## Background
Spraying contractors and large farms treat crops on wet, steep or tall-grown land, where a tractor can't go or would flatten the crop. They need an electric spraying drone that a small crew can bring to the field's edge, fill, and fly in short sorties all day.

## Goals
- Carry 40 kg of liquid. Ready to fly with an empty tank, the aircraft weighs 52 kg.
- Hover with a full tank for 0.12 h on one battery, on 11.5 kW at most.
- Give twice the full-load hover thrust for a few seconds, for gusts and climbs.
- Spray at least 14 L/min, with a droplet size that can be changed in flight. The outermost spray points lie at least 1.4 m apart.
- Fly set lines by itself, and sense the ground and obstacles ahead and behind.
- 40,000 aircraft a year.

## Constraints
- In flight, at most 3.5 m wide and 3.2 m long over the turning rotors.
- Packed for a pickup bed by hand, without tools: at most 1.3 x 1.3 m, and 1.1 m high.
- The battery gives 52.2 V, to suit the field chargers in use. It weighs at most 15 kg, and one person changes it without tools.
- The tank is filled through a 50 mm hose.
- Landings on rough ground with a full tank, up to 3 g.
- Crop chemicals, dust, strong sun, and a rinse with water after work.
- The maker has casting, moulding, sheet, tube and machining shops, a paint line, electronics and final assembly. Its suppliers cover forgings, composites, motors, cells, sensors, rubber, springs and fasteners.

The designer's answer:

Forty kilograms of liquid on a 52 kg aircraft make 92 kg at take-off, or an average of 226 N at each of four corners in hover. Twice that, rounded up to 460 N, is my load case for every arm, hinge and frame. A sortie that is broken off lands full, so the skids see 3 x 92 x 9.81 = 2.7 kN.

### Eight rotors in a small field

Hover power falls as rotor area grows, and the area is limited by 3.5 x 3.2 m. Eight separate rotors in a ring 3.2 m across could be only 0.89 m each. They would sweep 4.9 m² in all and need eight folding arms. Four discs of 1,372 mm sweep 5.9 m², which saves about a tenth of the induced power, and they need four arms. One rotor on each disc would have to turn 1.4 times as fast for the same lift, with twice the torque on one motor. So I stack two counter-rotating rotors on each arm, about 240 mm apart.

The motors are bought outrunner sets with a 100 x 33 mm stator, and they drive directly. At 48 rpm/V they give 60/(2π x 48) = 0.199 N m per ampere. The 40 A of phase current in hover makes 8 N m, against 11 N m lasting. Full thrust doubles that to 16 N m, against 18 N m peak.

The blades are glass-filled nylon, two to a rotor, each on a 10 mm shoulder bolt so that it can fold. I estimate 320 g a blade, with its centre of mass 0.27 m out. At 2,500 rpm it pulls 0.32 x 0.27 x 262² = 5.9 kN. The bell and a clamp plate hold the bolt in double shear, at 5,900/(2 x 78.5) = 38 MPa. The root is 14 mm thick and would have voids in one shot, so each blade is a core with a skin moulded over it.

### Arms that fold by hand

The arm tube is bought carbon, 50 mm outside and 46 inside. The load is 460 N at 756 mm from the front hinge, and the root sleeve ends 112 mm out. The tube therefore sees 460 x 0.644 = 296 N m there, or 85 MPa. An aluminium tube of that size would weigh 554 g instead of 320 g, almost 1 kg more over the four arms.

Each arm turns on two bushes round a steel spacer, which a 12 mm pin clamps in the frame's fork. If the pin took the whole 348 N m, the bushes, 48 mm apart, would carry 7.3 kN each, or 56 MPa over the 8.2 mm that an ear backs. The sleeve's flange rests on the fork's wall and takes part of it. A sprung hook holds the arm open. Its catch ends 1 mm past the line of the hook's pin, so the pull can't turn the hook out. A switch reports an arm that isn't latched. The front arms fold first, outside and below the side beams, and the rear pair then folds forward beside the tank.

### A body round the tank

A welded tube frame would need a jig and straightening for each of 40,000 aircraft, and welding softens heat-treated aluminium. I use two die-cast end frames, which hold the forks, and two extruded side beams between them. The rear arm's thrust acts 548 mm behind its beam joint, which makes 252 N m. Two 8 mm dowels, 53 mm apart, carry that as 4.8 kN each, and four M6 screws clamp the joint.

The tank is blow-moulded polyethylene with a 3.5 mm wall. It hangs between the beams on three load cells, which weigh the liquid, with 6 mm a side to swell. The battery drops in behind it. The skids are bent 25 x 1.5 mm tube. At 3 g each of four legs takes 0.68 kN. If the ground touches only the inner end of a runner, the lever is about 130 mm and the tube sees about 140 MPa.

### Getting liquid past a turning rotor

Pressure nozzles tie droplet size to flow, so I use spinning discs, whose speed sets it separately. Discs on a cross boom would need a boom of 1.4 m that also folds. The rear arms already reach that far, but their lower rotors sweep everything beneath them. The way down is therefore through the motor: its shaft has a 22 mm bore, and a fixed 20 mm pipe passes with 1 mm all round. The pipe carries the lance, the liquid and the cable.

Each disc has its own pump, so the two sides can be trimmed against a twin flow meter. A magnet drives each impeller through a closed cup, so the pumps need no shaft seal. At 7 L/min a side, the liquid moves at 2.3 m/s in the 8 mm bore.

### Power, signals and sensors

With the speed controllers in the body, six phase leads would cross each hinge. I put the controllers on the pods, where the downwash cools their fins, and one AWG8 pair feeds each arm. The front pairs run inside the side beams, and the rear arms' hoses start under them. Radio, sensors and spray system have separate fuses, and the flight computer can draw through either of the first two. Radars face ahead and behind, with two stereo cameras in front. Two satellite aerials give place and heading.

### Making and joining it

At this volume nearly every piece earns a tool. Frames, sleeves, brackets, motor bases and bells are die-cast A380 and machined only where they fit something. Nose and tail shells are ASA, which stands the sun. Pump and atomizer mouldings are filled polypropylene, and the large threads on tank and strainer are cut after moulding. Boards are coated, membranes lie behind the nose grilles, and slots drain the nose.

The frames are screwed to the beams in a jig, and the dowel holes are reamed through both. Skids, holders, rails, load cells and the boards on the frames follow, then the arms with their motors. Each latch catch is set against its hook on a 0.05 mm feeler. Then come nose tray, blades, lances, guards and covers, and last the tank and the battery. In service, with the battery out, the tank lifts out after two wing nuts and one plug. Four screws free the nose hood.

### Against the brief

**Payload:** met by volume; I estimate 41.9 L.

**Mass of 52 kg:** missed. My tally of pieces and wiring comes to about 57.5 kg, and has to come down by 5.5 kg, and by what the changes below add, through dearer carbon blades (the nylon ones weigh 5.1 kg) and thinner castings. Blades of half the weight would save 2.6 kg; whether the castings can spare the rest is to be worked out.

**Hover power:** at 92 kg the motors take 8 x 27 A x 52.2 V = 11.3 kW, before the spray system's share. At 97.5 kg they would take 12.3 kW: missed. Even at 92 kg the spray system, with up to 4 x 150 W = 0.6 kW for its motors, takes the total past 11.5 kW. Larger rotors on longer arms have to cut this; size and flutter are to be worked out.

**Hover time:** missed. The pack holds 1,566 Wh, which at 12.3 kW is 0.127 h, and 0.12 h with the spray system at full power, but that leaves no reserve. The flight computer therefore lands by the charge left, not by the time flown: it starts down at 150 Wh, or 44 s of hover. The other 1,416 Wh last 0.115 h, and 0.11 h with the spray system. At 11.5 kW, 0.12 h takes 1,380 Wh and leaves 186 Wh, or 58 s, which a pack that has aged by 12% no longer holds. With 150 Wh kept back, an ageing of 2% already costs the 0.12 h. How much more charge the cells need is to be worked out with the larger rotors.

**Thrust:** 1,840 N is 2.04 times the weight at 92 kg but 1.92 times at the tallied mass: missed. The liquid's centre also lies about 100 mm forward, which adds 14 N to each front arm in hover. Full thrust takes about 2.8 times the hover current, 8 x 76 A = 610 A, above the battery's 500 A fuse and its 300 A plug. The flight computer therefore limits the sum to 300 A. Less 11 A for the spray system, that gives 903 x (289/216)^(2/3) = 1,100 N, only 1.15 times the tallied weight, and 1.06 times from a pack run down to 47 V. To cure this, cells, fuse and plug must bear 610 x 52.2/47 = 680 A from a pack run down to 47 V, and the longer front arms 2 x 240 = 480 N. Which parts do is to be worked out.

**Spray rate and droplet size:** to be tested. **Spray points:** met, 1.56 m apart.

**Size in flight:** met, 3.16 m wide and 2.82 m long with the rotors at any angle. **Packed:** met, about 1.05 m long, 1.1 m wide and 0.9 m high. The larger rotors and longer arms must keep within both limits.

**Battery:** met, 52.2 V and about 12 kg, under a thumb latch; with the new cells it may weigh 15 kg at most. **Filling:** met; the sieve is 82 mm wide at its mouth and 73 at its floor.

**Landings:** missed. A landing on one leg is not covered by my sum: it would mean 4 x 140 = 560 MPa, twice what 6061-T6 bears. The skids need a stronger, heavier tube, with sockets and screws to match. Their sizes and alloy are to be worked out, and then tested.

**Crop chemicals, dust, sun, rinsing, self-guided flight, sensing of ground and obstacles, and the yearly volume:** to be tested.

Three weak spots remain. I estimate blade flutter near 2,900 rpm, against 2,500 unloaded, and that needs proving first. A fresh pack's 58.8 V would give 2,820 rpm, so the controllers cap the speed at 2,500. The larger carbon blades will need a lower cap if they flutter sooner. The feeler setting is handwork on 160,000 latches a year. There is no stop button on the aircraft: the remote stops the motors, and the battery's button cuts the supply. The crew therefore switches the battery off there before anyone fills the tank, so that the motors can't start, and a label by the filler says so. The load cells weigh the liquid once the battery is on again.

The model that follows doesn't yet have the label by the filler, the lighter blades and castings, the larger rotors on longer arms, the new cells, fuse and plug, or the stronger skids. All of them hold up its release, first the cells, fuse and plug, because thrust to meet a gust protects people.

design.py (build123d, millimetres) builds the pieces and their assembly, and ends with product, the parts list, where each made piece names the folder of its shop programs. Its other words: bodies: what moves as one, the first standing still; joins: how the copies of a body hold; joints: a tree, each at 0 in the pose drawn; stops: copies that meet at the end of a range; springs: their two ends; order: each copy with the way it comes from, and how far; show: about six seconds of the product at work; bends: pressed aside as the other moves; yearly: how many are made in a year; spec: the ratings, loads, sizes and flows of such a product; drives: what moves each axis; tools: tool points with their payload; balances: it walks, flies, swims or balances; harnesses: wires and cables with their ends, holds and runs, cut to length; tolerances: datums, sizes and fits that matter, by piece. Part 1 of 5:

FILE: design.py
"""Coaxial agricultural spraying drone: four folding arms, eight rotors, a 40 L tank and two disc atomizers. Sizes are in the aircraft's own axes: x to its left, y aft, z up."""

import functools
import math

from build123d import *


# ---------------------------------------------------------------- sizes
HEADING = -90  # the aircraft stands with its nose to -x
WALL = 2.0
PITCH = {3: 0.5, 4: 0.7, 5: 0.8, 6: 1.0, 8: 1.25, 10: 1.5}  # ISO metric coarse
CLEAR = {3: 3.4, 4: 4.5, 5: 5.5, 6: 6.4}

# Arms of the left side: pod centre, sweep, rise, length from the hinge, roll of the pod, lean of the hinge pin, fold angle
FRONT = dict(pod=(882, -714, 574), sweep=-26.5, rise=6, length=756, roll=8, lean=11, fold=112)
REAR = dict(pod=(793, 714, 549), sweep=37, rise=-2.3, length=742, roll=-5.5, lean=12, fold=122)
TUBE_D, TUBE_BORE, TUBE_START, TUBE_END = 50, 46, 46, -30

MOTOR_Z, MOTOR_D, BASE_D, MOTOR_PCD = 48, 112, 108, 66
STATOR_D, STATOR_BORE, STATOR_Z, STATOR_H, PHASE_Z, PHASE_PITCH = 100, 44, 12, 33, 1, 7
HUB_TOP, STATOR_SEAT = STATOR_Z + STATOR_H, STATOR_BORE - 0.05
SHAFT_D, SHAFT_BORE, SHAFT_HEAD, SHAFT_FOOT, SHAFT_TOP = 25, 22, 28, 0.7, 63
BEARING_D, BEARING_W, BEARING_Z = 37, 7, (4, 38)  # seats for bearings 6805
BASE_BORE, BEARING_SEAT, VENT_R = 34, BEARING_D + 0.02, 42  # the outer rings slide in, and retaining compound holds them
SPIGOT_D, BELL_Z, SEAT_Z = 107, 50, 64
SHAFT_SEAT, BELL_BORE, BELL_SPIGOT = SHAFT_D + 0.01, SHAFT_D - 0.05, SPIGOT_D - 0.06
FAN_D, FAN_Z, FAN_VANES, FAN_SCREW = 134, 58, 18, 44
PIVOT_R, PIVOT_D, ROOT_R, ROOT_H, WASHER_T = 36, 10, 17, 14, 1
WAVE_Z, WAVE_GAP, WAVE = SEAT_Z + ROOT_H + 2 * WASHER_T, 1.5, (30, 22, 0.6)  # a wave washer, 0.7 lower than when free, sets the blade's friction
WAVE_BOSS_D, WAVE_BOSS_H = WAVE[1] - 0.4, 1  # a boss under the clamp centres it
CLAMP_Z, CLAMP_T, CLAMP_SCREW, CLAMP_FLOOR, HUB_CAP_SCREW = WAVE_Z + WAVE_GAP, 5, 18, 4, 22.5
PIVOT_L, PIVOT_THREAD, PIVOT_FIT = 27, 10, PIVOT_D + 0.03
PIVOT_FLOOR = CLAMP_Z + CLAMP_T - PIVOT_L  # the bolt is tightened on its shoulder, which bell and clamp hold in double shear
BLADE_FOLD = 92.5
HANDS = (1, -1, -1, 1, -1, 1, 1, -1)  # upper and lower rotor of each arm; 1 turns anticlockwise, seen from above
ROTOR_ANGLES, STOW_ANGLES = (20, -70, 15, 20, 5, 10, 75, -15), (94, 86, 86, 94, 91, 110, 89, 70)  # the rear lower blades are stowed splayed, not flexed in over the front ones

# Blade: distance from the pivot, leading edge, trailing edge, thickness, twist, fullness. Solid, and thickest near the leading edge, against flutter
ROTOR_D, ROOT_RAMP = 1372, (18, 46)
BLADE_ROWS = [(14, 16, -16, 13, 0, 1), (36, 16.5, -17.5, 13, 2, 0.9), (60, 21, -29, 12.5, 10, 0.5), (100, 30, -52, 12, 17, 0.15), (150, 36, -68, 11.5, 18, 0), (220, 35, -65, 10.4, 15.5, 0),
              (300, 31, -56, 8.8, 13, 0), (390, 26, -47, 7, 11, 0), (480, 21, -39, 5.2, 9.5, 0), (560, 15, -33, 3.8, 8.5, 0), (615, 7, -30, 2.8, 8, 0), (ROTOR_D / 2 - PIVOT_R, -10, -28, 1.8, 7.5, 0)]
CORE_SHARE, CORE_COVER, CORE_PIPS = 0.4, 3, (1, 4, 7)  # moulded in two shots, a core and a skin, so that it has no voids
CORE_CHORDS = (0.91, 0.9, 0.8, 0.63, 0.58, 0.54, 0.49, 0.42, 0.35)  # how far back the core reaches in the inner sections

# Pod; x runs outward along the arm, z along the shafts
CLAMP_GAP, EAR_T, CAGE, CAGE_WALL, SADDLE_W = 0.4, 7.5, 36, 4, 39
SADDLE_END, DECK = -172, (-157, -68, 29.5)
CLAMP_BOLTS = [(-165.5, 33.5), (-63.5, 33.5), (67.5, 24)]
PEG_X = -112  # clocks the pod on the tube
ESC_X, ESC_L, ESC_W, ESC_H, ESC_FIN, ESC_LID, ESC_SCREW = -112, 106, 56, 23, 8, 1.5, (38, 23.5)
ESC_BOARD, ESC_BOARD_Z, ESC_POST, ESC_WIRE, BRIDGE_X, BRIDGE_PITCH = (98, 38), 17, (46.5, 16.5), (9.7, 9.5), 19, 12.5
GUARD_ROWS = [(54, 58.5, 58.5, 55, 55), (21, 90, 74, 70, 30)]  # height, reach outward, half width, outer and inner corner radius
GUARD_BACK, GUARD_SCREW, GUARD_SEAT = -58.5, (-22, 33), 64.5

# Lance and atomizer; x runs from the rotor's axis to the atomizer's
STEM_D, STEM_WALL, STEM_Z, STEM_SCREW = 20, 1.5, (-32, -168), (14.6, 0, 35)  # fixed pipe through the lower shaft, bonded, and pinned by a screw
FEED_D, FEED_WALL, FEED_OFF, FEED_Z = 10, 1, -3.2, (-10, -190)
COUPLING_D, COUPLING_GRIP, FEED_AXIS, FEED_NOSE = 14, 12, -4, 22  # compression fittings on both ends of the feed pipe
LANCE_TURN, LANCE_TOP, LANCE_PEG, KNEE_Z, LANCE_REACH, LANCE_DROP = -138, -139, -156, -238, 122, 27
HOOD_D, HOOD_Z, HEAD_Z, PORT_Z, PORT_D, PORT_L, VALVE_X = 56, (-265, -348), -324, -337, 15.4, 36, 72
DISC_D, DISC_Z, DISC_TEETH = 84, -360, 36
LANCE_SCREWS = [(14.8, -148), (-14.8, -148), (LANCE_REACH, -275), (LANCE_REACH + 20.5, -338)]
LANCE_GRIP, LANCE_RINGS, SPIKE_TIP = (-152, -174), (-180, -192), -258

# Arm hinge; x runs along the arm, y to the side it folds to
PIN_Y, PIN_D, PIN_L, SPACER_D, BUSH_D, BUSH_L = 22, 12, 68, 16, 18, 12  # the pin clamps a steel spacer in the fork
EAR_IN, EAR_Z, EAR_R, FORK_Z, FORK_OUT, FRAME_Z = 19.4, 28, 16, 29.1, 34.3, 35
BUTT_X, BUTT_EDGE, SLEEVE_END, SLEEVE_D, SLEEVE_TAPER = 36, -40, 112, 59, 1.2
GLUE_LINE, LEAD_IN, RIVET_D, RIVETS = 0.15, 0.8, 4, {1: 104, -1: 96}  # two blind rivets clock the tube and back up its bond
STOP_WALL = (-32, -38)
LATCH_AT, LATCH_OPEN, LATCH_SPRING_X = (58, -43), 20.3, 80
LATCH_NOSE, HEEL_GAP = (3, -57), 0.2  # the lead-in starts outside the path of the catch's corner
LATCH_SPRING, SPRING_D, SPRING_WIRE, SPRING_COILS, SPRING_FREE = (-31, -52), 8, 1, 8, 25
SWITCH_AT, SWITCH_H, SWITCH_SCREW = (14.5, -19), 7, 5
CATCH_X, CATCH_T, CATCH_SCREW = (21, 35), 6, 14  # the catch ends just past the line of the latch's pin, so the hook swings clear of its edge

# End frames; x runs outward from the hinge pin, y toward the middle of the aircraft
FRAME_PARTING, FRAME_EDGE, WEB_Y, WEB_T, WEB_END = -25, -50, 36, 4, -32.5
CHANNEL_Z, CHANNEL_STEP, CELL_PAD = (28, 31.4), -92, (21.8, 26, 4)
CHANNEL_MOUNTS = {"front": {"fork": (-42, -10, True, -60), "edge": (-106, -40, False, -115), "duct": (-78, -12, True, -125)}, "rear": {"fork": (-44, -16, True, -40)}}
BEAM_MOUNTS, MOUNT_H = (-235, -100), 4.5
LUG_T, LUG_TIP, LUG_ROOT, BUSH_PAD, PAD_CORNER = 7.6, 118, 40, 13, 8
SOCKET_SCREWS, SOCKET_L, SOCKET_T, SOCKET_BOLT = [(-72, 20), (-72, -15), (-24, -15)], 42, 5, -22

# Side beams; y runs along them
BEAM_X, BEAM_Z, BEAM_SLOPE, BEAM_W, BEAM_H, BEAM_ROW, BEAM_ENDS = 167.5, 546, 12.2, 25, 50, 16.5, (-311, 200)
BEAM_BOLTS = {end: [(y + way * along, -way * row * BEAM_ROW) for along, row in ((9, 1), (23, 1), (38, 1), (23, -1))] for end, y, way in zip(("front", "rear"), BEAM_ENDS, (1, -1))}
BEAM_DOWELS = {end: [(y + way * along, -way * row * BEAM_ROW) for along, row in ((51, 1), (10, -1))] for end, y, way in zip(("front", "rear"), BEAM_ENDS, (1, -1))}
DOWEL_D, DOWEL_L = 8, 32  # two dowels carry the arms' moment into each end of a beam, and the screws only clamp
DUCT, BEAM_CELL, CELL_ROW, BEAM_WASHER = (22, 20.4), (8, 16), 16.8, 1.6
WEB_SLOT, WEB_SLOT_DROP, EDGING = (31, 23), 4, 0.5
HOLDER_Y, HOLDER_D, HOLDER_W, HOLDER_FOOT = {"front": -178, "rear": 60}, 78, 22, 4
CLIP_D, CLIP_BORE, CLIP_MOUTH, LINER_T = 65.5, 58.5, 68, 4
RAIL_Y, RAIL_Z, RAIL_SCREWS = (88, 180), (378, 636), [(115, BEAM_ROW), (97, -BEAM_ROW), (118, -BEAM_ROW)]
GUIDES, GUIDE_PLAY, RAIL_WINDOWS = (-44, -8), 0.5, ((22, 44), (58, 86))
LOCK_Y, LOCK_W, LOCK_T, LOCK_Z, LOCK_LUG, LOCK_BITE = -26, 24, 4, (602, 684), 150.3, 3.5
TANK_STOP_Y, TANK_STOP_Z, LEDGE = 42.5, (545, 592), 40
CELL_Y, CELL_SCREWS, CELL_H = 28, (-56, -44), 12
ELBOW_AT, ELBOW_SCREW, ELBOW_ENDS = (24, 50, -38), 12, (22, 52)

# Skids: corners (y, z) of the tube's centre line, in a plane that leans in
SKID_D, SKID_WALL, SKID_BEND, SKID_X, SKID_SPLAY = 25, 1.5, 56, 228, 6.2  # the bends are as tight as the tube bears
SKID_PATH = [(-408, 113), (-361, 12.5), (-262, 12.5), (-148, 130), (116, 130), (232, 12.5), (374, 12.5), (385.5, 113)]
LEG_LEAN = {"front": 11.5, "rear": -19.5}
BAR_D, BAR_Z, BAR_GAP, TEE_SCREW, TEE_L = 20, 208, 17, 20, 48

# Shells, by the corners of their facets on the left side
SHELL_WALL, NOSE_SEAM, TAIL_SEAM = 2.2, 500, 600
NOSE_HUMP = [(44, -534, 490), (41, -532, 516), (66, -342, 612), (74, -313, 560), (78, -309, 490), (112, -313, 490), (104, -335, 566), (82, -520, 490)]
NOSE_WING = [(30, -519, 490), (30, -518, 508), (180, -484, 490), (179.5, -483, 507), (30, -425, 553), (178.5, -415, 547), (30, -328, 574), (178, -291, 569), (30, -324, 490), (180, -287, 490)]
NOSE_CHIN = [(44, -535, 510), (44, -533, 488), (84, -519, 510), (83, -518, 488), (99, -474, 510), (50, -492, 408), (95, -470, 408), (100, -367, 408), (102, -364, 510)]
NOSE_CHEEKS = [(30, -519, 510), (180, -484, 510), (180, -361, 510), (178, -475, 432), (178, -363, 424), (30, -498, 440), (125, -468, 413), (125, -364, 413)]
TAIL_BACK = [(178, 338, 590), (177, 335, 636), (90, 353, 590), (88, 340, 637), (165, 285, 660), (80, 275, 656), (165, 222, 662), (80, 222, 656), (177, 214, 648), (178.5, 212, 590)]
TAIL_WING = [(152, 164, 590), (153, 167, 646), (182, 164, 590), (180.5, 167, 644), (182, 262, 590), (180.5, 255, 650), (152, 262, 590), (154, 250, 664), (154, 205, 664), (172, 205, 664), (172, 250, 664)]
TAIL_BELLY = [(178, 338, 610), (90, 353, 610), (177, 337, 585), (88, 351, 570), (108, 322, 505), (70, 336, 505), (108, 212, 505), (178, 208, 610), (177, 209, 585)]
FRAME_GAPS = {"hood": [(-424, 490), (-420, 539, 5), (-280, 520), (-280, 490)],
              "tray": [(-424, 510), (-421, 455, 5), (-395, 437), (-350, 432), (-350, 510)],
              "tail": [(150, 590), (150, 625.5), (205, 634), (328, 607), (329, 590)],
              "belly": [(190, 620), (190, 517), (300, 517), (326, 590), (327, 620)]}  # y, z
RADAR_AT, RADAR_D, RADAR_H, RADAR_SCREW = (0, -470, 554), 72, 136, 24
VISION_AT, VENT_AT, SEAM_SCREW = (144, -489, 481), (68, -424, 557), (34, -524)
GRILLE, MEMBRANE_T = (68, 22), 0.3  # a membrane under each grille keeps the spray out
AERIAL_AT, AERIAL_D, AERIAL_H = (160, 241, 674), 36, 19
LINK_AT, GIMBAL_AT, GIMBAL_DROP = (112, -400, 413), (0, -452, 408), 38
NOSE_DRAINS, DRAIN = [(60, -375), (50, -473)], (20, 3)  # slots in the corners of the tray's floor
NOSE_SCREWS, TAIL_SCREWS = (-82, -8), (-128, -12)  # on the frames' flanges

# Boards
VOLTS, MOTOR_AMPS, PHASE_AMPS, RATED_AMPS = 52.2, 27, 40, 55  # supply and phase in a loaded hover, and phase at the rated torque
SPRAY_AMPS, VALVE_AMPS = 3.2, 0.1  # a pump or atomizer at full power from a run-down pack
WATTS = {"front radar": 11, "rear radar": 8, "left vision": 5.5, "right vision": 5.5, "avionics": 2, "radio": 8, "camera": 4, "switch": 0.1}
BOARD_T, POWER_T, SOCKET_H = 1.6, 2.4, 23
MODULE, MODULE_SCREW, MODULE_PITCH, MODULE_STAND = (72, 46), (32, 19), 76, 6
LINK_MODULES, LINK_SOCKET = [(-14.6, 12.2), (7.4, 12.2)], (6, 7.1, 2.5)
STUD_X, STUD_Y, BLADE_SLOT = (14, 31, 48, 65), 14, (20, 2)
HUB_BOARD, HUB_AT, HUB_SCREW = (190, 50), (0, -447, 426), (76, 20)
POWER_BOARD, POWER_AT, POWER_SCREW, SOCKET_Y = (170, 66), (0, 253, 620), (80, 28), 233

# Tank
TANK_WALL, TANK_EDGE, TANK_TOP, TANK_BACK, TANK_FLOOR = 3.5, 9, 712, 41, 220
TANK_UPPER = [(0, -297, 535), (138, -294, 537), (181, -226, 551), (181, 52, 605), (0, 55, 603.5), (0, -298, 604), (139, -295, 604), (181, -228, 634), (0, -275, 652), (132, -272, 651),
              (168, -236, 663), (181, -104, 684), (166, -104, 707), (0, -104, 710), (0, 40, 710), (166, 37, 707), (181, 52, 682), (0, 55, 686)]
SUMP_X = 149  # leaves the full tank room to swell between the beams
TANK_LOWER = [(0, -272, 620), (108, -270, 620), (SUMP_X, -215, 620), (SUMP_X, TANK_BACK - 2.6, 620), (0, TANK_BACK, 620), (0, -272, 296), (108, -270, 298), (SUMP_X, -215, 306), (SUMP_X, TANK_BACK - 2.6, 246),
              (0, -220, 250), (105, -218, 253), (SUMP_X, -90, 256), (0, -85, TANK_FLOOR + 2), (125, -85, TANK_FLOOR + 8), (0, TANK_BACK, TANK_FLOOR), (128, TANK_BACK - 2.2, TANK_FLOOR + 6)]
TANK_DECK = [(-60, -140, 690), (165, -140, 690), (165, 20, 690), (-60, 20, 690), (-35, -118, TANK_TOP), (152, -118, TANK_TOP), (152, 2, TANK_TOP), (-35, 2, TANK_TOP)]
TANK_SCOOP = [(52, 50, 290), (52, 50, 425), (200, 50, 286), (200, 50, 429), (76, 31, 312), (76, 31, 403), (200, 28, 310), (200, 28, 405)]
TANK_FEET = {"front": (0, -284, 530), "rear": (BEAM_X, 20, 591)}  # three ridges sit in grooves on the load cells
FOOT_D, FOOT_H, FOOT_FLANK, OUTLET_FLANK, GROOVE_H = 16, 19, 25, 30, 4.5
NECK_AT, NECK_D, NECK_PITCH, NECK_H, NECK_STEP, CAP_D = (92, -58), 104, 3, 20, 8, 121
MOUTH_D, MOUTH_H = 94, 6
AIR_HOLES, AIR_HOLE_D, AIR_HOLE_R, UMBRELLA_D = 6, 2.5, 5.6, 16  # air follows the liquid into the tank past an umbrella under the cap
PIPE_D, UNION_D, UNION_PITCH, UNION_END, NUT_L, NUT_RELIEF, HOSE_D, BARB_BORE = 30, 42, 2, 40, 13, 4.15, 12, 7.6
RING_D, RING_BORE, RING_T, OUTLET_D, OUTLET_Z = 37, 28.4, 1.5, 35, 48.5  # a ring in a groove of each pipe takes the pull of its union nut
STUD_L, STUD_BORE, KNEE_H, KNEE_L, KNEE_TURN = 19, 6.5, 25, 15, 20  # fittings that screw into plastic
PUMP_AT, PUMP_TURN = (0, 8, 170), 52
VOLUTE_Z, PUMP_FLANGE, PUMP_BULKHEAD, PUMP_END, PUMP_D, PUMP_SCREW = 52, 72, 104, 144, 54, 34  # along the pump's axis
HANGER_X, HANGER_BOSSES, BOSS_X, BOSS_R, BOSS_H, TANK_DRAFT = 116, (84, 110), 38, 12, 13, 0.0172
METER_Z, METER_PORT, METER_OFF, METER_END, JUNCTION_Z, LEVEL_Z = 365, 13, 16, 50, 548, 246

# Battery
BATTERY_AT, BATTERY, BATTERY_WALL, LID_H, LID_SCREW = (0, 135, 384), (278, 124, 270), 3, 16, (143, 53)
TROUGH, TROUGH_Z, HANDLE_H, BATTERY_DRAFT = (156, 66), 265.5, 34, 0.6
PLUG, PLUG_NOSE, PLUG_GAP, CONTACTS, TONGUE_W, SOCKET_WELL = (88, 22), (76, 14, 16), 1.5, (-30, -18, 0, 18, 30), 100, 640
STACK_TOP, LINK_X, LINK_T, BUSBAR_X, BUSBAR_Z, BUSBAR_Y = 243, 112, 1, 24, 270.5, (46, SOCKET_Y - BATTERY_AT[1])

# ---------------------------------------------------------------- features
CUT = Mode.SUBTRACT
ALONG_X = Plane.YZ  # sketch axes y, z
ALONG_Y = Plane.ZX  # sketch axes z, x


def outline(corners):
    """A face through (x, y) or (x, y, corner radius)."""
    points = [c[:2] for c in corners]
    turn = sum(a[0] * b[1] - a[1] * b[0] for a, b in zip(points, points[1:] + points[:1]))
    with BuildSketch() as sketch:
        Polygon(*(points if turn > 0 else points[::-1]), align=None)
        for x, y, r in (c for c in corners if len(c) > 2 and c[2] > 0):
            fillet(sketch.vertices().sort_by_distance((x, y, 0))[0], r)
    return sketch.face()


def rect(x0, x1, y0, y1, r=0):
    return [(x0, y0, r), (x1, y0, r), (x1, y1, r), (x0, y1, r)]


def square(w, h, r=0):
    return rect(-w / 2, w / 2, -h / 2, h / 2, r)


def four(x, y):
    return [(x, y), (-x, y), (-x, -y), (x, -y)]


def polar(r, count, start=0):
    return [(r * math.cos(a), r * math.sin(a)) for a in (math.radians(start + 360 * k / count) for k in range(count))]


def prism(corners, z0, z1, draft=0, at=Plane.XY):
    """The outline at z0, extruded to z1, narrowing by the draft."""
    with BuildPart() as body:
        extrude(outline(corners), abs(z1 - z0), taper=draft)
    solid = body.solid() if z1 > z0 else body.solid().mirror(Plane.XY)
    return solid.moved(at.location * Pos(0, 0, z0))


def pad(corners, z0, z1, draft=0, at=Plane.XY, mode=Mode.ADD, around=1):
    """Adds or cuts a prism, or so many round the plane's z."""
    solid = prism(corners, z0, z1, draft)
    add([solid.moved(at.location * Rot(0, 0, 360 * k / around)) for k in range(around)], mode=mode)


def spun(profile, at=Plane.XY):
    """The profile (r, z) revolved about the plane's z."""
    with BuildPart() as body:
        revolve(Plane.XZ * outline(profile), Axis.Z)
    return body.solid().moved(at.location)


def turned(profile, at=Plane.XY, mode=Mode.ADD):
    add(spun(profile, at), mode=mode)


def posts(spots, d, z0, z1, draft=0, at=Plane.XY, mode=Mode.ADD):
    """Round bosses or cored holes, d across at z0 and narrowing to z1."""
    solid = spun([(0, z0), (d / 2, z0), (d / 2 - abs(z1 - z0) * math.tan(math.radians(draft)), z1), (0, z1)])
    add([solid.moved(at.location * Pos(x, y)) for x, y in spots], mode=mode)


def post(d, z0, z1, draft=0, at=Plane.XY, mode=Mode.ADD):
    posts([(0, 0)], d, z0, z1, draft, at, mode)


def ring(d, bore, z0, z1, draft=0, at=Plane.XY, mode=Mode.ADD):
    lean = abs(z1 - z0) * math.tan(math.radians(draft))
    turned([(bore / 2, z0), (d / 2, z0), (d / 2 - lean, z1), (bore / 2 + lean, z1)], at, mode)


def hole(at, along, d, depth, **more):
    return dict(at=list(Vector(at)), along=list(Vector(along)), d=d, depth=depth, **more)


def tapped(at, along, size, deep):
    return hole(at, along, round(size - PITCH[size] + 0.01, 1), deep + 2 * PITCH[size], tap=size, tap_depth=deep)


def reamed(at, along, d, depth):
    return hole(at, along, round(d - 0.25, 1) if d <= 13 else round(d) - 0.5, depth, ream=d)


def drill(holes):
    """Cuts drilled, reamed and tapped holes, with the drill's point."""
    tools = []
    for h in holes:
        r, deep = h.get("ream", h["d"]) / 2, h["depth"]
        mouth = [(h["tap"] / 2, -1), (h["tap"] / 2, h["tap_depth"]), (r, h["tap_depth"])] if "tap" in h else [(r, -1)]
        tools.append(spun([(0, -1), *mouth, (r, deep), (0, deep + 0.6 * r)], Plane(h["at"], z_dir=h["along"])))
    add(tools, mode=CUT)


X, Y, Z = Vector(1, 0, 0), Vector(0, 1, 0), Vector(0, 0, 1)


# ---------------------------------------------------------------- where the axes lie
class Arm:
    """The planes of one arm: its pod, its hinge, the fork of the frame, and the frame itself."""

    def __init__(self, end, side):
        size = FRONT if end == "front" else REAR
        sweep, rise, lean = (math.radians(size[key]) for key in ("sweep", "rise", "lean"))
        self.end, self.side, self.length, self.fold = end, side, size["length"], size["fold"]
        self.name = f"{end} {'left' if side > 0 else 'right'}"
        out = Vector(side * math.cos(rise) * math.cos(sweep), math.cos(rise) * math.sin(sweep), math.sin(rise))
        centre = Vector(side * size["pod"][0], *size["pod"][1:])
        inward = Vector(0, math.cos(lean), -math.sin(lean)) * (1 if end == "front" else -1)
        self.pod = Plane(centre, out, (Z - out * out.Z).rotate(Axis((0, 0, 0), out), side * size["roll"]))
        self.hinge = Plane(centre - out * self.length, out, out.cross(inward))
        self.fork = Plane(self.hinge.from_local_coords((0, PIN_Y, 0)), inward.cross(self.hinge.z_dir), self.hinge.z_dir)
        self.frame = Plane((0, self.fork.origin.Y, self.fork.origin.Z), X, X.cross(inward))
        self.up = 1 if self.hinge.z_dir.Z > 0 else -1

    def flange(self, x, y, top):
        """The plane on the frame's upper or lower face, looking away from it."""
        way = self.up if top else -self.up
        slope = math.copysign(math.tan(math.radians(1)), y - FRAME_PARTING)
        return Plane(self.fork.from_local_coords((x, y, way * (FRAME_Z - (y - FRAME_PARTING) * slope))), self.fork.x_dir, self.fork.z_dir * way + self.fork.y_dir * slope)


ARMS = [Arm(end, side) for end in ("front", "rear") for side in (1, -1)]
SIDES = ("left", "right")
LEFT = {"front": ARMS[0], "rear": ARMS[2]}
BEAMS = [Plane((s * BEAM_X, 0, BEAM_Z), X, Z.rotate(Axis.X, BEAM_SLOPE)) for s in (1, -1)]


def within(base, plane):
    """A plane of the product, in the coordinates of the piece that lies on base."""
    return Plane(base.location.inverse() * plane.location)


def skid_point(y, z, side=1):
    return Vector(side * (SKID_X - z * math.tan(math.radians(SKID_SPLAY))), y, z)


def leg_point(arm, z):
    y0, z0 = SKID_PATH[0 if arm.end == "front" else -1]
    return skid_point(y0 + (z - z0) * math.tan(math.radians(LEG_LEAN[arm.end])), z, arm.side)


def leg_top(arm):
    """The end of the skid's leg, 9 under the frame; z points up the leg."""
    foot, face = leg_point(arm, 0), arm.flange(0, 0, False)
    way = (leg_point(arm, 100) - foot).normalized()
    return Plane(foot + way * ((face.origin - foot).dot(face.z_dir) / way.dot(face.z_dir) - 9), Y.cross(way), way)


def holder_plane(arm):
    """Where the folded tube lies in its holder; x points outward, z along the aircraft."""
    axis = Axis(arm.fork.origin, arm.fork.z_dir)
    root = arm.fork.origin + (arm.hinge.origin - arm.fork.origin).rotate(Axis((0, 0, 0), axis.direction), arm.fold)
    way = arm.hinge.x_dir.rotate(Axis((0, 0, 0), axis.direction), arm.fold)
    along = arm.frame.y_dir * (1 if arm.end == "rear" else -1)
    return Plane(root + way * ((HOLDER_Y[arm.end] - root.Y) / way.Y), X * arm.side, along * arm.side)


def holder_screws(end):
    """On the beam's outer face: along it, and across."""
    holder, row = within(BEAMS[0], holder_plane(LEFT[end])), BEAM_ROW if end == "rear" else -BEAM_ROW
    middle = lambda z: holder.origin.Y - (z - holder.origin.Z) * holder.z_dir.Z / holder.z_dir.Y
    return [(round(middle(row)) - 20, row), (round(middle(-row)) + 20, -row), (round(middle(row)) + 20, row), (round(middle(-row)) - 20, -row)]

# ---------------------------------------------------------------- motors and blades
MOTOR_SCREWS = polar(MOTOR_PCD / 2, 4, 45)
PIVOTS = polar(PIVOT_R, 2)
BASE_HOLES = [tapped((x, y, 0), Z, 5, 11) for x, y in MOTOR_SCREWS]
BELL_HOLES = [*(tapped((x, y, PIVOT_FLOOR), -Z, 8, 12.5) for x, y in PIVOTS), *(tapped((x, y, SEAT_Z), -Z, 4, 9.5) for x, y in polar(CLAMP_SCREW, 2, 90)),
              *(tapped((x, y, FAN_Z), -Z, 3, 9.5) for x, y in polar(FAN_SCREW, 2, 90))]
HUB_CAP_SCREWS = polar(HUB_CAP_SCREW, 2)
CLAMP_HOLES = [*(reamed((x, y, CLAMP_Z + CLAMP_T), -Z, PIVOT_FIT, CLAMP_T + WAVE_BOSS_H + 2) for x, y in PIVOTS), *(tapped((x, y, CLAMP_Z + CLAMP_T), -Z, 3, CLAMP_T + 1) for x, y in HUB_CAP_SCREWS)]


def make_motor_base(cast=False):
    """Vented flange, and the hub that carries the stator outside and both bearings inside."""
    hub, seat, bore, rim = STATOR_SEAT / 2, BEARING_SEAT / 2, BASE_BORE / 2, BASE_D / 2
    low, high = BEARING_Z[0] + BEARING_W, BEARING_Z[1]
    flange = [(rim, 0), (rim - 0.2, 6), (rim - 2.4, 6), (rim - 2.6, 3, 1), (hub + 2.5, 3, 1), (hub + 2.2, STATOR_Z + 0.4 * cast)]
    with BuildPart() as part:
        if cast:
            turned([(seat - 0.3, 0), *flange, (hub + 0.9, STATOR_Z + 0.4), (hub + 0.3, HUB_TOP), (seat - 0.3, HUB_TOP), (seat - 0.6, high + 0.4), (bore - 0.2, high + 0.4), (bore - 0.9, low - 0.4), (seat - 0.7, low - 0.4)])
        else:
            turned([(seat, 0.5), (seat + 0.5, 0), *flange, (hub, STATOR_Z), (hub, HUB_TOP - 0.5), (hub - 0.5, HUB_TOP), (seat + 0.5, HUB_TOP), (seat, HUB_TOP - 0.5), (seat, high), (bore, high), (bore, low), (seat, low)])
        posts(MOTOR_SCREWS, 10, 2, 8.5, 3)
        pad(rect(VENT_R - 6, VENT_R + 6, -11.5, 11.5, 5), -1, 4, 3, mode=CUT, around=4)
        posts(polar(VENT_R + 2, 4, 30) + polar(VENT_R + 2, 4, 60), 10, -1, 4, 3, mode=CUT)
        if not cast:
            drill(BASE_HOLES)
    return part.part


def make_stator():
    """Bought: laminated, wound and impregnated, 24 slots; its socket for three 4 mm bullets stands in a vent of the base."""
    with BuildPart() as part:
        ring(STATOR_D, STATOR_BORE, STATOR_Z, HUB_TOP)
        pad(rect(48.6, 51, -1, 1), STATOR_Z, HUB_TOP, mode=CUT, around=24)
        posts(polar(31, 6), 11, STATOR_Z, HUB_TOP, mode=CUT)
        ring(96, 82, STATOR_Z - 3, HUB_TOP + 3)
        pad(rect(-11, 11, VENT_R - 4, VENT_R + 4, 3.8), STATOR_Z, PHASE_Z)
        posts([(k * PHASE_PITCH, VENT_R) for k in (-1, 0, 1)], 4, PHASE_Z, STATOR_Z - 1, mode=CUT)
    return part.part


def make_magnet_ring():
    """Bought: steel yoke with its magnets, 0.5 from the stator."""
    with BuildPart() as part:
        ring(MOTOR_D, SPIGOT_D, STATOR_Z - 2, BELL_Z)
        ring(SPIGOT_D, STATOR_D + 1, STATOR_Z, HUB_TOP)
    return part.part


def make_motor_bell(cast=False):
    """Spoked top of the rotor, with the seats of both blades."""
    s = 0.4 * cast
    r, spigot, head = BELL_BORE / 2, BELL_SPIGOT / 2, SHAFT_HEAD / 2 + 0.3
    bore = [(r + 0.5, SHAFT_TOP - 2), (r - 0.3, SHAFT_TOP - 2.8), (r - 0.8, HUB_TOP - s)] if cast else [(r + 0.5, SHAFT_TOP - 2), (r, SHAFT_TOP - 2.5), (r, HUB_TOP)]
    with BuildPart() as part:
        turned([*bore, (14.3, HUB_TOP - s), (14.4, 46.5), (17, 46.5), (17.3, BELL_Z), (50, BELL_Z), (50.3, 46), (spigot + s, 46), (spigot + 1.4 * s, BELL_Z), (MOTOR_D / 2, BELL_Z), (MOTOR_D / 2 - 0.1, BELL_Z + 3),
                (18, BELL_Z + 3), (17.6, SEAT_Z), (head + 0.1, SEAT_Z), (head, SHAFT_TOP - 2)])
        for x, y in PIVOTS:
            seat = Plane((x, y, 0))
            ring(32, 25, BELL_Z + 2, SEAT_Z, 2, seat)
            post(18, BELL_Z + 2, SEAT_Z, 2, seat)
            pad(rect(8, 13.5, -1.5, 1.5), BELL_Z + 2, SEAT_Z - 0.5, 2, seat, around=4)
            post(PIVOT_FIT - 2 * s, SEAT_Z, PIVOT_FLOOR + s, 2 * cast, seat, CUT)
            post(6.2, PIVOT_FLOOR + s, BELL_Z - 1, 1.5, seat, CUT)
        pad(rect(16, 22, -2.5, 2.5), BELL_Z + 2, SEAT_Z - 1, 2, around=2)
        pad(rect(-4, 4, 15, 22.5, 2), BELL_Z + 2, SEAT_Z, 2, around=2)
        pad(rect(-1.7, 1.7, 21, FAN_SCREW), BELL_Z + 2, FAN_Z - 1, 2, around=2)
        posts(polar(FAN_SCREW, 2, 90), 7.5, BELL_Z + 2, FAN_Z, 2)
        posts(four(19, 31), 23, BELL_Z + 4, BELL_Z - 1, 3, mode=CUT)
        if not cast:
            drill(BELL_HOLES)
    return part.part


CIRCLIP_Z, CIRCLIP_D = BEARING_Z[0] - 1.35, 23.9  # groove for DIN 471 25


def make_motor_shaft():
    """Hollow, so that the lance's stem passes; the head holds the bell against the thrust."""
    r, groove = SHAFT_SEAT / 2, CIRCLIP_D / 2
    with BuildPart() as part:
        turned([(SHAFT_BORE / 2, SHAFT_FOOT), (r - 0.5, SHAFT_FOOT), (r, SHAFT_FOOT + 0.5), (r, CIRCLIP_Z), (groove, CIRCLIP_Z), (groove, CIRCLIP_Z + 1.3), (r, CIRCLIP_Z + 1.3), (r, SHAFT_TOP - 2),
                (SHAFT_HEAD / 2, SHAFT_TOP - 2), (SHAFT_HEAD / 2, SHAFT_TOP), (SHAFT_BORE / 2, SHAFT_TOP)])
    return part.part


def make_cooling_cover():
    """Radial fan that draws air through the motor."""
    with BuildPart() as part:
        post(FAN_D, FAN_Z, FAN_Z + WALL, 5)
        pad(rect(54, FAN_D / 2 - 0.6, -0.7, 0.7), FAN_Z + 1, BELL_Z + 3.1, 1, around=FAN_VANES)
        pad([(53, -17, 15), (53, 17, 15), (12, 17), (6, 24, 3), (-6, 24, 3), (-12, 17), (-53, 17, 15), (-53, -17, 15), (-12, -17), (-6, -24, 3), (6, -24, 3), (12, -17)], FAN_Z - 1, FAN_Z + 3, 1, mode=CUT)
        posts(polar(FAN_SCREW, 2, 90), 3.6, FAN_Z - 1, FAN_Z + 3, 1, mode=CUT)
    return part.part


def make_blade_clamp(cast=False):
    """Plate over both blade roots; the corners of its cup stop the folded blades."""
    top, tip = CLAMP_Z + CLAMP_T, PIVOT_R + 16
    with BuildPart() as part:
        pad([(tip, -12, 11), (tip, 12, 11), (14, 28, 12), (-14, 28, 12), (-tip, 12, 11), (-tip, -12, 11), (-14, -28, 12), (14, -28, 12)], CLAMP_Z, top, 8)
        pad(square(36.4, 50.4, 6), CLAMP_Z, SEAT_Z, 1)
        posts(PIVOTS, WAVE_BOSS_D, CLAMP_Z, CLAMP_Z - WAVE_BOSS_H, 8)
        pad(square(31, 45.4, 4), top + 1, SEAT_Z + CLAMP_FLOOR, 2, mode=CUT)
        post(STEM_D + 3, SEAT_Z + 5, SEAT_Z - 1, 3, mode=CUT)
        posts(polar(CLAMP_SCREW, 2, 90), 5, SEAT_Z + 5, SEAT_Z - 1, 3, mode=CUT)
        if not cast:
            drill(CLAMP_HOLES)
    return part.part


def make_hub_cap():
    """Keeps spray out of the upper shaft."""
    top = CLAMP_Z + CLAMP_T
    with BuildPart() as part:
        pad(square(36, 50, 9), top, top + 7, 25)
        pad(square(2 * HUB_CAP_SCREW + 9, 11, 4), top, top + WALL, 3)
        pad(square(30.4, 44.8, 4), top, top - 2, 2)
        pad(square(26.6, 41, 5), top - 3, top + 4.5, 2, mode=CUT)
        posts(HUB_CAP_SCREWS, 3.6, top - 1, top + 3, 1, mode=CUT)
    return part.part


def blade_points(row, side, start=0, end=1):
    """Points of a section between two shares of its chord: side 1 the back, -1 the face, 0 the camber line."""
    x, lead, trail, thick, twist, full = row
    points = []
    for k in range(11):
        u = start + (end - start) * (k / 10) ** 2
        y = lead + (trail - lead) * u
        half = (thick - 0.9) / 2 * ((1 - full) * 3.5 * math.sqrt(u) * (1 - u) ** 2 + full * 2 * math.sqrt(u * (1 - u))) + 0.45 * u ** 0.3
        points.append(Vector(x, y, y * math.tan(math.radians(twist)) + 0.16 * (1 - full) * (lead - trail) * u * (1 - u) + side * half))
    return points


@functools.cache
def blade_form():
    """Lifts when it turns anticlockwise, seen from above; the root runs out into the shank."""
    with BuildPart() as part:
        sections = []
        for row in BLADE_ROWS:
            points = blade_points(row, 1)[:0:-1] + blade_points(row, -1)
            sections.append(Face(Wire([Edge.make_spline(points, parameters=list(range(len(points)))), Edge.make_line(points[-1], points[0])])))
        loft(sections)
        start, end = ROOT_RAMP
        plan = [(-ROOT_R, -ROOT_R, ROOT_R - 0.5), (start + 6, -ROOT_R, 20), (end, -12), (end, 12), (start + 6, ROOT_R, 20), (-ROOT_R, ROOT_R, ROOT_R - 0.5)]
        wedge = prism([(-ROOT_H / 2, -20), (-ROOT_H / 2, start, 20), (-1, end), (1, end), (ROOT_H / 2, start, 20), (ROOT_H / 2, -20)], -20, 20, at=ALONG_Y)
        add((prism(plan, 0, ROOT_H, 1) + prism(plan, 0, -ROOT_H, 1)) & wedge)
        post(PIVOT_D + 0.25, -ROOT_H, ROOT_H, mode=CUT)
    return part.part


def core_points(side):
    return [blade_points(row, side * CORE_SHARE, CORE_COVER / (row[1] - row[2]), end) for row, end in zip(BLADE_ROWS, CORE_CHORDS)]


@functools.cache
def core_form():
    """Its pips centre the core in the second mould."""
    r, middles = ROOT_R - CORE_COVER, [line[7] for line in core_points(0)]
    plan = [(-r, -r, r - 0.5), (ROOT_RAMP[0] + 6, -r, 3), (ROOT_RAMP[0] + 6, r, 3), (-r, r, r - 0.5)]
    with BuildPart() as part:
        add(prism(plan, 0, CORE_SHARE * ROOT_H / 2, 1) + prism(plan, 0, -CORE_SHARE * ROOT_H / 2, 1))
        loft([Face(Wire([Edge.make_spline(back[::2]), Edge.make_line(back[-1], face[-1]), Edge.make_spline(face[::2]), Edge.make_line(face[0], back[0])]))
              for back, face in zip(core_points(1), core_points(-1))], ruled=True)
        pip = prism(square(3.5, 3.5), 0, 10, 3) + prism(square(3.5, 3.5), 0, -10, 3)
        add([pip.moved(Pos((middles[k] + middles[k + 1]) / 2)) for k in CORE_PIPS])
    return part.part


@functools.cache
def make_blade_core_ccw():
    with BuildPart() as part:
        add(core_form())
        add(blade_form(), mode=Mode.INTERSECT)
    return part.part


@functools.cache
def make_blade_ccw():
    with BuildPart() as part:
        add(blade_form())
        add(core_form(), mode=CUT)
    return part.part


def mirrored(shape, plane=Plane.YZ):
    with BuildPart() as part:
        add(shape.mirror(plane))
    return part.part


def make_blade_core_cw():
    return mirrored(make_blade_core_ccw(), Plane.XZ)


def make_blade_cw():
    return mirrored(make_blade_ccw(), Plane.XZ)


# ---------------------------------------------------------------- pods
GUARD_SCREW_Y = CAGE - GUARD_SCREW[1] * math.tan(math.radians(2))
BRACKET_HOLES = [*(hole((x, y, EAR_T), -Z, CLEAR[4], 8) for x, y in CLAMP_BOLTS), *(tapped((x, -y, 0), Z, 4, 9) for x, y in CLAMP_BOLTS),
                 *(hole((x, y, MOTOR_Z), -Z, CLEAR[5], 5) for x, y in MOTOR_SCREWS), reamed((0, 0, MOTOR_Z), -Z, STEM_D + 0.03, 18), tapped(STEM_SCREW, -X, 3, 6),
                 *(tapped((ESC_X + dx, s * SADDLE_W, ESC_SCREW[1]), -s * Y, 3, 7.5) for dx, s in four(ESC_SCREW[0], 1)),
                 *(tapped((GUARD_SCREW[0], s * GUARD_SCREW_Y, GUARD_SCREW[1]), -s * Y, 3, 6) for s in (1, -1))]


@functools.cache
def bracket_form():
    with BuildPart() as part:
        turned([(0, SADDLE_END), (28.5, SADDLE_END + 1), (28.5, -30), (0, -30)], ALONG_X)
        split(bisect_by=Plane.XY.offset(CLAMP_GAP))
        pad(rect(SADDLE_END - 0.5, -28, -SADDLE_W + 0.3, SADDLE_W - 0.3, 5), CLAMP_GAP, EAR_T, 2)
        pad([(CLAMP_GAP, DECK[0]), (DECK[2], DECK[0] + 1, 3), (DECK[2], DECK[1] - 1, 3), (CLAMP_GAP, DECK[1])], -SADDLE_W, SADDLE_W, at=ALONG_Y)
        pad(square(2 * CAGE, 2 * CAGE, 10), CLAMP_GAP, MOTOR_Z, 2)
        for s in (1, -1):
            x, y = CLAMP_BOLTS[2]
            pad(rect(30, x + 5.5, s * y - 5.5, s * y + 5.5, 4), CLAMP_GAP, EAR_T, 2)
            add(prism(rect(30, x - 5, s * y - 2, s * y + 2), EAR_T, 30, 1.5) & prism([(EAR_T, 30), (26, 30), (EAR_T, x - 6)], -40, 40, at=ALONG_Y))
        ring(BEARING_D - 0.15, 31, MOTOR_Z, MOTOR_Z + 1.5, 2)
    return part.part


def make_motor_bracket(cast=False):
    """One of two like halves that clamp the arm tube: an open cage under the motor, and a deck for the controllers. Beyond the tube, a washer fills the gap between each pair of ears."""
    top = MOTOR_Z - CAGE_WALL
    with BuildPart() as part:
        add(bracket_form())
        pad(square(2 * (CAGE - CAGE_WALL), 2 * (CAGE - CAGE_WALL), 6), 0, top, 2, mode=CUT)
        pad([(0, -19), (38, -12, 6), (38, 12, 6), (0, 19)], -CAGE - 1, CAGE + 1, at=ALONG_Y, mode=CUT)
        pad([(-17, 0), (-12, 38, 6), (12, 38, 6), (17, 0)], 20, CAGE + 1, at=ALONG_X, mode=CUT)
        pad(rect(DECK[0] + 3.5, DECK[1] - 3.5, -SADDLE_W + 4.5, SADDLE_W - 4.5, 2), 0, DECK[2] - 3, 2, mode=CUT)
        post(TUBE_D, SADDLE_END - 2, -25, at=ALONG_X, mode=CUT)
        posts([(PEG_X, 0)], 5.9, DECK[2] - 2, TUBE_BORE / 2, 3)
        post(STEM_D + 7, top + 1, -STEM_Z[0], 2)
        pad(rect(9, STEM_SCREW[0] + 0.08, -4, 4), top + 1, -STEM_Z[0], 0.6)
        post(STEM_D - 0.7, -STEM_Z[0] - 1, MOTOR_Z + 1, 2, mode=CUT)
        if not cast:
            drill(BRACKET_HOLES)
    return part.part


def guard_form(inset=0):
    """Half of the egg between the motors; it opens toward -y."""
    with BuildPart() as part:
        sections = []
        for z, reach, wide, outer, inner in [*GUARD_ROWS, *((-row[0], *row[1:]) for row in GUARD_ROWS[::-1])]:
            x0, x1, y = GUARD_BACK + inset, reach - inset, wide - inset
            sections.append(Pos(0, 0, z) * outline([(x1 + 0.5, -inset), (x1 - 1, y, outer - inset), (x0 + 1, y, inner - inset), (x0 - 0.5, -inset)]))
        loft(sections, ruled=True)
    return part.part


def make_motor_guard():
    spots = [(s * GUARD_SCREW[1], GUARD_SCREW[0]) for s in (1, -1)]
    with BuildPart() as part:
        add(guard_form())
        add(guard_form(2.3), mode=CUT)
        pad([(-31, -70), (-30.5, -52, 3), (30.5, -52, 3), (31, -70)], -1, 80, 0.6, ALONG_Y, CUT)
        for z, x in spots:
            at = Plane((x, 0, z), z_dir=Y)
            turned([(0, GUARD_SCREW_Y + 0.15), (3.4, GUARD_SCREW_Y + 0.15), (3.8, GUARD_SEAT - 4), (5.4, GUARD_SEAT - 2), (5.5, GUARD_SEAT - 1), (0, GUARD_SEAT - 1)], at)
            add(spun([(0, GUARD_SEAT - 1), (5.5, GUARD_SEAT - 1), (5.8, 80), (0, 80)], at) & guard_form(1))
            turned([(0, 30), (1.65, 30), (2, GUARD_SEAT), (3.6, GUARD_SEAT), (4, 80), (0, 80)], at, CUT)
    return part.part


ESC_SCREWS = four(*ESC_SCREW)


@functools.cache
def esc_form():
    with BuildPart() as part:
        pad(square(ESC_L, ESC_W, 5), ESC_LID, ESC_H, 2)
        for k in range(-5, 6):
            pad(rect(6 * k - 1.2, 6 * k + 1.2, -25.5, 25.5), ESC_H - 1, ESC_H + ESC_FIN + 2, 2.5)
        for x in (36, 42, 48):
            pad(rect(x - 1.2, x + 1.2, -18, 18), ESC_H - 1, ESC_H + ESC_FIN, 2.5, around=2)
        for s in (1, -1):
            pad([(s * 26, ESC_H + 3), (s * 26, ESC_H + 12), (s * 17, ESC_H + 12)], -33, 33, at=ALONG_X, mode=CUT)
    return part.part


ESC_GROMMET = [(-20.5, ESC_LID), (-19, 17, 3), (19, 17, 3), (20.5, ESC_LID)]
GROMMET_X, GROMMET_BORE = (ESC_L / 2 - 3, ESC_L / 2 + 3), 11.6
ESC_WINDOW = [(-14, ESC_LID), (-13, 15, 2), (13, 15, 2), (14, ESC_LID)]


def make_controller_case():
    """Finned case with the transistors on its floor."""
    with BuildPart() as part:
        add(esc_form())
        pad(square(ESC_L - 5, ESC_W - 5, 2.5), ESC_LID - 1, ESC_H - 2.5, 2, mode=CUT)
        for x, y in ESC_SCREWS:
            pad(rect(x - 4, x + 4, *sorted((y * 0.82, y * 1.13)), 2.5), ESC_H - 2, ESC_LID, 1.5)
        posts(four(*ESC_POST), 4, ESC_H - 2, ESC_BOARD_Z, 3)
        posts(ESC_SCREWS, 4.3, ESC_H + 0.5, 0, 1.2, mode=CUT)
        pad(ESC_GROMMET, ESC_L / 2 - 4, ESC_L, at=ALONG_X, mode=CUT)
        pad(ESC_WINDOW, -ESC_L / 2 + 4, -ESC_L, at=ALONG_X, mode=CUT)
    return part.part


def make_controller_lid():
    with BuildPart() as part:
        pad(square(ESC_L, ESC_W, 5), 0, ESC_LID)
        posts(ESC_SCREWS, CLEAR[3], 0, ESC_LID, mode=CUT)
    return part.part


def make_controller_grommet():
    """Supply through one hole, phases through the other."""
    with BuildPart() as part:
        pad(ESC_GROMMET, *GROMMET_X, at=ALONG_X)
        posts([(s * ESC_WIRE[0], ESC_WIRE[1]) for s in (1, -1)], GROMMET_BORE, 0, ESC_L, at=ALONG_X, mode=CUT)
    return part.part


def make_arm_light_lens():
    """Clear cap over the controller's lamp; it leans with the case's end wall."""
    with BuildPart() as part:
        pad(square(44, 19, 4), 0, 10, 6)
        pad(square(40.4, 15.4, 2.2), -0.5, 8.2, 6, mode=CUT)
    return part.part


# ---------------------------------------------------------------- lances and atomizers
STEM_HOLES = [hole((0, STEM_D / 2, LANCE_PEG), -Y, 5, STEM_D + 1),
              *(hole((x, s * y, -STEM_SCREW[2]), Vector(-x, -s * y).normalized(), 3.1, STEM_WALL + 1) for x, y in polar(STEM_D / 2, 1, LANCE_TURN) for s in (1, -1))]  # one clocks a left lance, one a right


def make_lance_stem():
    with BuildPart() as part:
        ring(STEM_D, STEM_D - 2 * STEM_WALL, *STEM_Z)
        drill(STEM_HOLES)
    return part.part


def bent(points, radius, d, wall):
    """A tube along straights with bends of one radius."""
    with BuildPart() as part:
        with BuildLine() as path:
            FilletPolyline(*points, radius=radius)
        with BuildSketch(Plane(points[0], z_dir=Vector(points[1]) - Vector(points[0]))):
            Circle(d / 2)
            Circle(d / 2 - wall, mode=CUT)
        sweep(path=path.wire())
    return part.part


def make_feed_pipe():
    """Carries the liquid down the stem, beside the atomizer's cable."""
    with BuildPart() as part:
        ring(FEED_D, FEED_D - 2 * FEED_WALL, *FEED_Z)
    return part.part


def make_feed_elbow():
    """Bought; it lies in the open cage, outside the arm tube, where a spanner reaches both nuts."""
    mouth, nose = FEED_Z[0] - COUPLING_GRIP, Plane((0, 0, FEED_AXIS), z_dir=-X)
    with BuildPart() as part:
        turned([(0, mouth), (6.8, mouth), (6.8, FEED_AXIS + 6.5, 4), (0, FEED_AXIS + 6.5)])
        pad(hexagon(COUPLING_D), mouth, mouth + 8, at=Plane.XY.rotated((0, 0, 30)))
        post(12, 0, FEED_NOSE, at=nose)
        pad(hexagon(17), FEED_NOSE - 9, FEED_NOSE, at=nose)
        turned([(0, mouth), (FEED_D / 2, mouth), (FEED_D / 2, FEED_Z[0]), (4, FEED_Z[0]), (4, FEED_AXIS + 4), (0, FEED_AXIS + 4)], mode=CUT)
        post(BARB_BORE, 0, FEED_NOSE, at=nose, mode=CUT)
    return part.part


def make_feed_coupling():
    top, foot = FEED_Z[1] + COUPLING_GRIP, FEED_Z[1] - COUPLING_GRIP
    with BuildPart() as part:
        post(13, top, foot)
        pad(hexagon(COUPLING_D), top, top - 8, at=Plane.XY.rotated((0, 0, 30)))
        pad(hexagon(COUPLING_D + 1), foot, foot + 8, at=Plane.XY.rotated((0, 0, 30)))
        post(FEED_D, top, FEED_Z[1], mode=CUT)
        post(BARB_BORE, top, foot, mode=CUT)
    return part.part

def make_stem_plug():
    """Rubber bush that holds the feed pipe in the stem's mouth, open on the cable's side."""
    with BuildPart() as part:
        post(STEM_D + 2, STEM_Z[0], STEM_Z[0] + 2)
        post(STEM_D - 2 * STEM_WALL + 0.2, STEM_Z[0], STEM_Z[0] - 8)
        posts([(FEED_OFF, 0)], FEED_D - 0.2, STEM_Z[0] + 3, STEM_Z[0] - 9, mode=CUT)
        pad(rect(-1, 8.8, -3.4, 3.4), STEM_Z[0] + 3, STEM_Z[0] - 9, mode=CUT)
        pad(rect(-9, -4, -3.9, 3.9), STEM_Z[0], STEM_Z[0] - 9, mode=CUT)
    return part.part


SPIKE_HOLES = [hole((0, 13, LANCE_PEG), -Y, 5, 5)]


def make_spike(moulded=False):
    """Soft cone over the stem of a front motor, where the second pair of lances would go."""
    with BuildPart() as part:
        turned([(STEM_D / 2 - 0.05, LANCE_TOP), (20, LANCE_TOP), (19.8, LANCE_TOP - 2), (13, LANCE_TOP - 6, 4), (11.8, STEM_Z[1] - 2), (9.8, STEM_Z[1] - 14), (6.5, SPIKE_TIP, 4), (0, SPIKE_TIP),
                (0, SPIKE_TIP + 2.5), (4.1, SPIKE_TIP + 2.5, 2), (7.3, STEM_Z[1] - 14), (8.4, STEM_Z[1]), (STEM_D / 2 - 0.35, STEM_Z[1])])
        if not moulded:
            drill(SPIKE_HOLES)
    return part.part


HOOD = Plane((LANCE_REACH, 0, 0))
BOOM = Plane((0, 0, KNEE_Z), x_dir=-Y, z_dir=(math.cos(math.radians(LANCE_DROP)), 0, -math.sin(math.radians(LANCE_DROP))))


@functools.cache
def lance_form(w=0):
    """Collar, knee, boom and motor hood; with w, the room inside them."""
    upright = Plane((0, 0, 0), x_dir=-Y)
    with BuildPart() as part:
        turned([(0, LANCE_TOP - w), (21 - w, LANCE_TOP - w - 0.6), (20 - w, -206 + w / 2), (16.5 - w, -212 + w / 2), (16.5 - w, KNEE_Z), (0, KNEE_Z)], upright)
        with Locations(Plane((0, 0, KNEE_Z), x_dir=-Y)):
            Sphere(18.5 - w)
        post(35 - 2 * w, 0, 130, at=BOOM)
        turned([(0, HOOD_Z[0] - w), (HOOD_D / 2 - w, HOOD_Z[0] - w - 1, 14 - w), (HOOD_D / 2 - w, HOOD_Z[1] + w + 0.8), (0, HOOD_Z[1] + w)], Plane(HOOD.origin, x_dir=-Y))
    return part.part


def lance_openings():
    """For the stem, the atomizer's neck and port, and the hose."""
    return [spun(rect(0, STEM_D / 2, STEM_Z[1], LANCE_TOP + 1)), spun(rect(0, 14.3, HOOD_Z[1] - 1, HOOD_Z[1] + 5), HOOD), spun(rect(0, PORT_D / 2 + 0.1, VALVE_X + 12, LANCE_REACH - 19), Plane((0, 0, PORT_Z), Z, X)),
            prism(rect(VALVE_X - 18, VALVE_X + 13, -8, 8, 7), -312, -275)]


def lance_half(screwed):
    """The half on +y. Screw heads sink into one half, and their threads bite in the other."""
    spots, boss = [(z, x) for x, z in LANCE_SCREWS], 4.3 if screwed else 2.7
    with BuildPart() as part:
        add(lance_form())
        add(lance_form(2.5), mode=CUT)
        for z, d, at in ((STEM_Z[1] + 3, 38, Plane.XY), (HEAD_Z + 1.1, HOOD_D - 2, HOOD), (HEAD_Z - 4.1, HOOD_D - 2, HOOD)):
            inner = 5 if d < 40 else 22.5
            turned([(inner, z - 0.9), (d / 2, z - 1.1), (d / 2, z + 1.1), (inner, z + 0.9)], at)
        split(bisect_by=ALONG_Y)
        collar = spun(rect(19.8, 21.7, *LANCE_GRIP))
        add([prism(rect(LANCE_GRIP[1] + 1, LANCE_GRIP[0] - 1, 3.6 * k - 1.1, 3.6 * k + 1.1), 0, 23, 1, ALONG_Y) & collar for k in range(-5, 6)])
        for z in LANCE_RINGS:
            turned([(19.7, z), (21.7, z - 2), (21.7, z + 2)], Plane((0, 0, 0), x_dir=-Y), CUT)
        for z, x in spots:
            add(spun([(0, 0), (boss, 0), (boss + 0.3, 30), (0, 30)], Plane((x, 0, z), z_dir=Y)) & lance_form(1))
        add(lance_openings(), mode=CUT)
        posts([(LANCE_PEG, 0)], 5.2, 19.5, STEM_D / 2 - 1.4, 1.5, ALONG_Y)
        if screwed:
            posts(spots, 3.2, -1, 4, at=ALONG_Y, mode=CUT)
            posts(spots, 6.6, 31, 3, 0.7, ALONG_Y, CUT)
        else:
            posts(spots, 2.4, -1, 8.5, 0.5, ALONG_Y, CUT)
    return part.part


def make_lance_cover():
    return lance_half(True)


def make_lance_shell():
    return mirrored(lance_half(False), Plane.XZ)


HEAD_SCREWS, HEAD_CHAMBER = polar(17.5, 2, 90), [(11.7, DISC_Z + 6), (11.3, HEAD_Z - 3)]
PORT, VALVE_FACE = Plane((0, 0, PORT_Z), z_dir=-X), LANCE_REACH - PORT_L - VALVE_X


HEAD_HOLES = [tapped(PORT.offset(PORT_L).origin, X, 10, STUD_L + 2.5)]


def make_atomizer_head(moulded=False):
    """Motor flange over a wet chamber, which a side port feeds and which opens into the disc's well."""
    with BuildPart() as part:
        turned([(3, HEAD_Z), (25, HEAD_Z), (24.9, HEAD_Z - 3), (14.2, HEAD_Z - 3), (13.7, DISC_Z + 6), *HEAD_CHAMBER, (5.4, HEAD_Z - 3), (5.1, HEAD_Z - 18), (3.3, HEAD_Z - 18)])
        post(PORT_D, 11.6, PORT_L, 0.6, PORT)
        post(8, PORT_L + 1, 8, 0.6, PORT, CUT)
        posts(HEAD_SCREWS, CLEAR[3], HEAD_Z + 1, HEAD_Z - 4, mode=CUT)
        if not moulded:
            drill(HEAD_HOLES)
    return part.part


def make_atomizer_motor():
    with BuildPart() as part:
        turned([(0, HEAD_Z + 38), (20.5, HEAD_Z + 38, 4), (20.5, HEAD_Z), (2.55, HEAD_Z), (2.55, HEAD_Z + 8), (9.3, HEAD_Z + 8), (9.3, HEAD_Z + 32), (0, HEAD_Z + 32)])
        posts(HEAD_SCREWS, 3, HEAD_Z, HEAD_Z + 7, mode=CUT)
    return part.part


def make_atomizer_rotor():
    with BuildPart() as part:
        post(18, HEAD_Z + 8.1, HEAD_Z + 31.9)
        post(5, DISC_Z - 11, HEAD_Z + 9)
        pad(rect(2, 3, -3, 3), DISC_Z - 11, DISC_Z + 5, mode=CUT)
    return part.part


def make_atomizer_disc():
    """Lower layer: hub with a flat, vanes, and the teeth that break up the film."""
    with BuildPart() as part:
        post(DISC_D, DISC_Z, DISC_Z - WALL, 3)
        post(10, DISC_Z, DISC_Z + 5, 2)
        post(10, DISC_Z - 1, DISC_Z - 4, 2)
        pad([(17, -0.7), (26, 0.8), (34, 4.8), (33.4, 6), (25.6, 2.2), (17, 0.7)], DISC_Z, DISC_Z + 3, 1, around=12)
        pad(rect(38.5, 41, -0.8, 0.8), DISC_Z, DISC_Z + 3, 1, around=DISC_TEETH)
        add(spun(rect(0, 2.55, DISC_Z - 5, DISC_Z + 6)) - prism(rect(2.05, 3, -3, 3), DISC_Z - 5, DISC_Z + 6), mode=CUT)
    return part.part


def make_disc_cover():
    """Upper layer, welded on the vanes."""
    with BuildPart() as part:
        ring(72, 32, DISC_Z + 3, DISC_Z + 4.8, 3)
        ring(35.6, 32, DISC_Z + 3, DISC_Z + 9, 3)
    return part.part


def make_solenoid_valve():
    with BuildPart() as part:
        turned([(0, -349), (12, -349, 2), (12, -324, 2), (7, -324), (7, -318), (0, -318)])
        post(14, 0, VALVE_FACE, at=PORT.reverse())
        post(10, VALVE_FACE, VALVE_FACE + STUD_L, at=PORT.reverse())
        post(8, -317, PORT_Z - 4, mode=CUT)
        post(STUD_BORE, 0, VALVE_FACE + STUD_L, at=PORT.reverse(), mode=CUT)
    return part.part


# ---------------------------------------------------------------- arm hinges
RIVET_SEATS = [Plane((x, s * (SLEEVE_D / 2 - SLEEVE_TAPER * (x - RIVET_D - BUTT_X) / (SLEEVE_END - BUTT_X)), 0), z_dir=s * Y) for s, x in RIVETS.items()]
SLEEVE_HOLES = [reamed((0, PIN_Y, EAR_Z), -Z, BUSH_D, 2 * EAR_Z + 2), reamed((*LATCH_AT, 15), -Z, 4.97, 32), hole((LATCH_SPRING_X, LATCH_SPRING[0] - 2.5, 0), Y, SPRING_D + 0.3, 2.5),
                *(hole(seat.origin, -seat.z_dir, RIVET_D + 0.1, 5) for seat in RIVET_SEATS)]
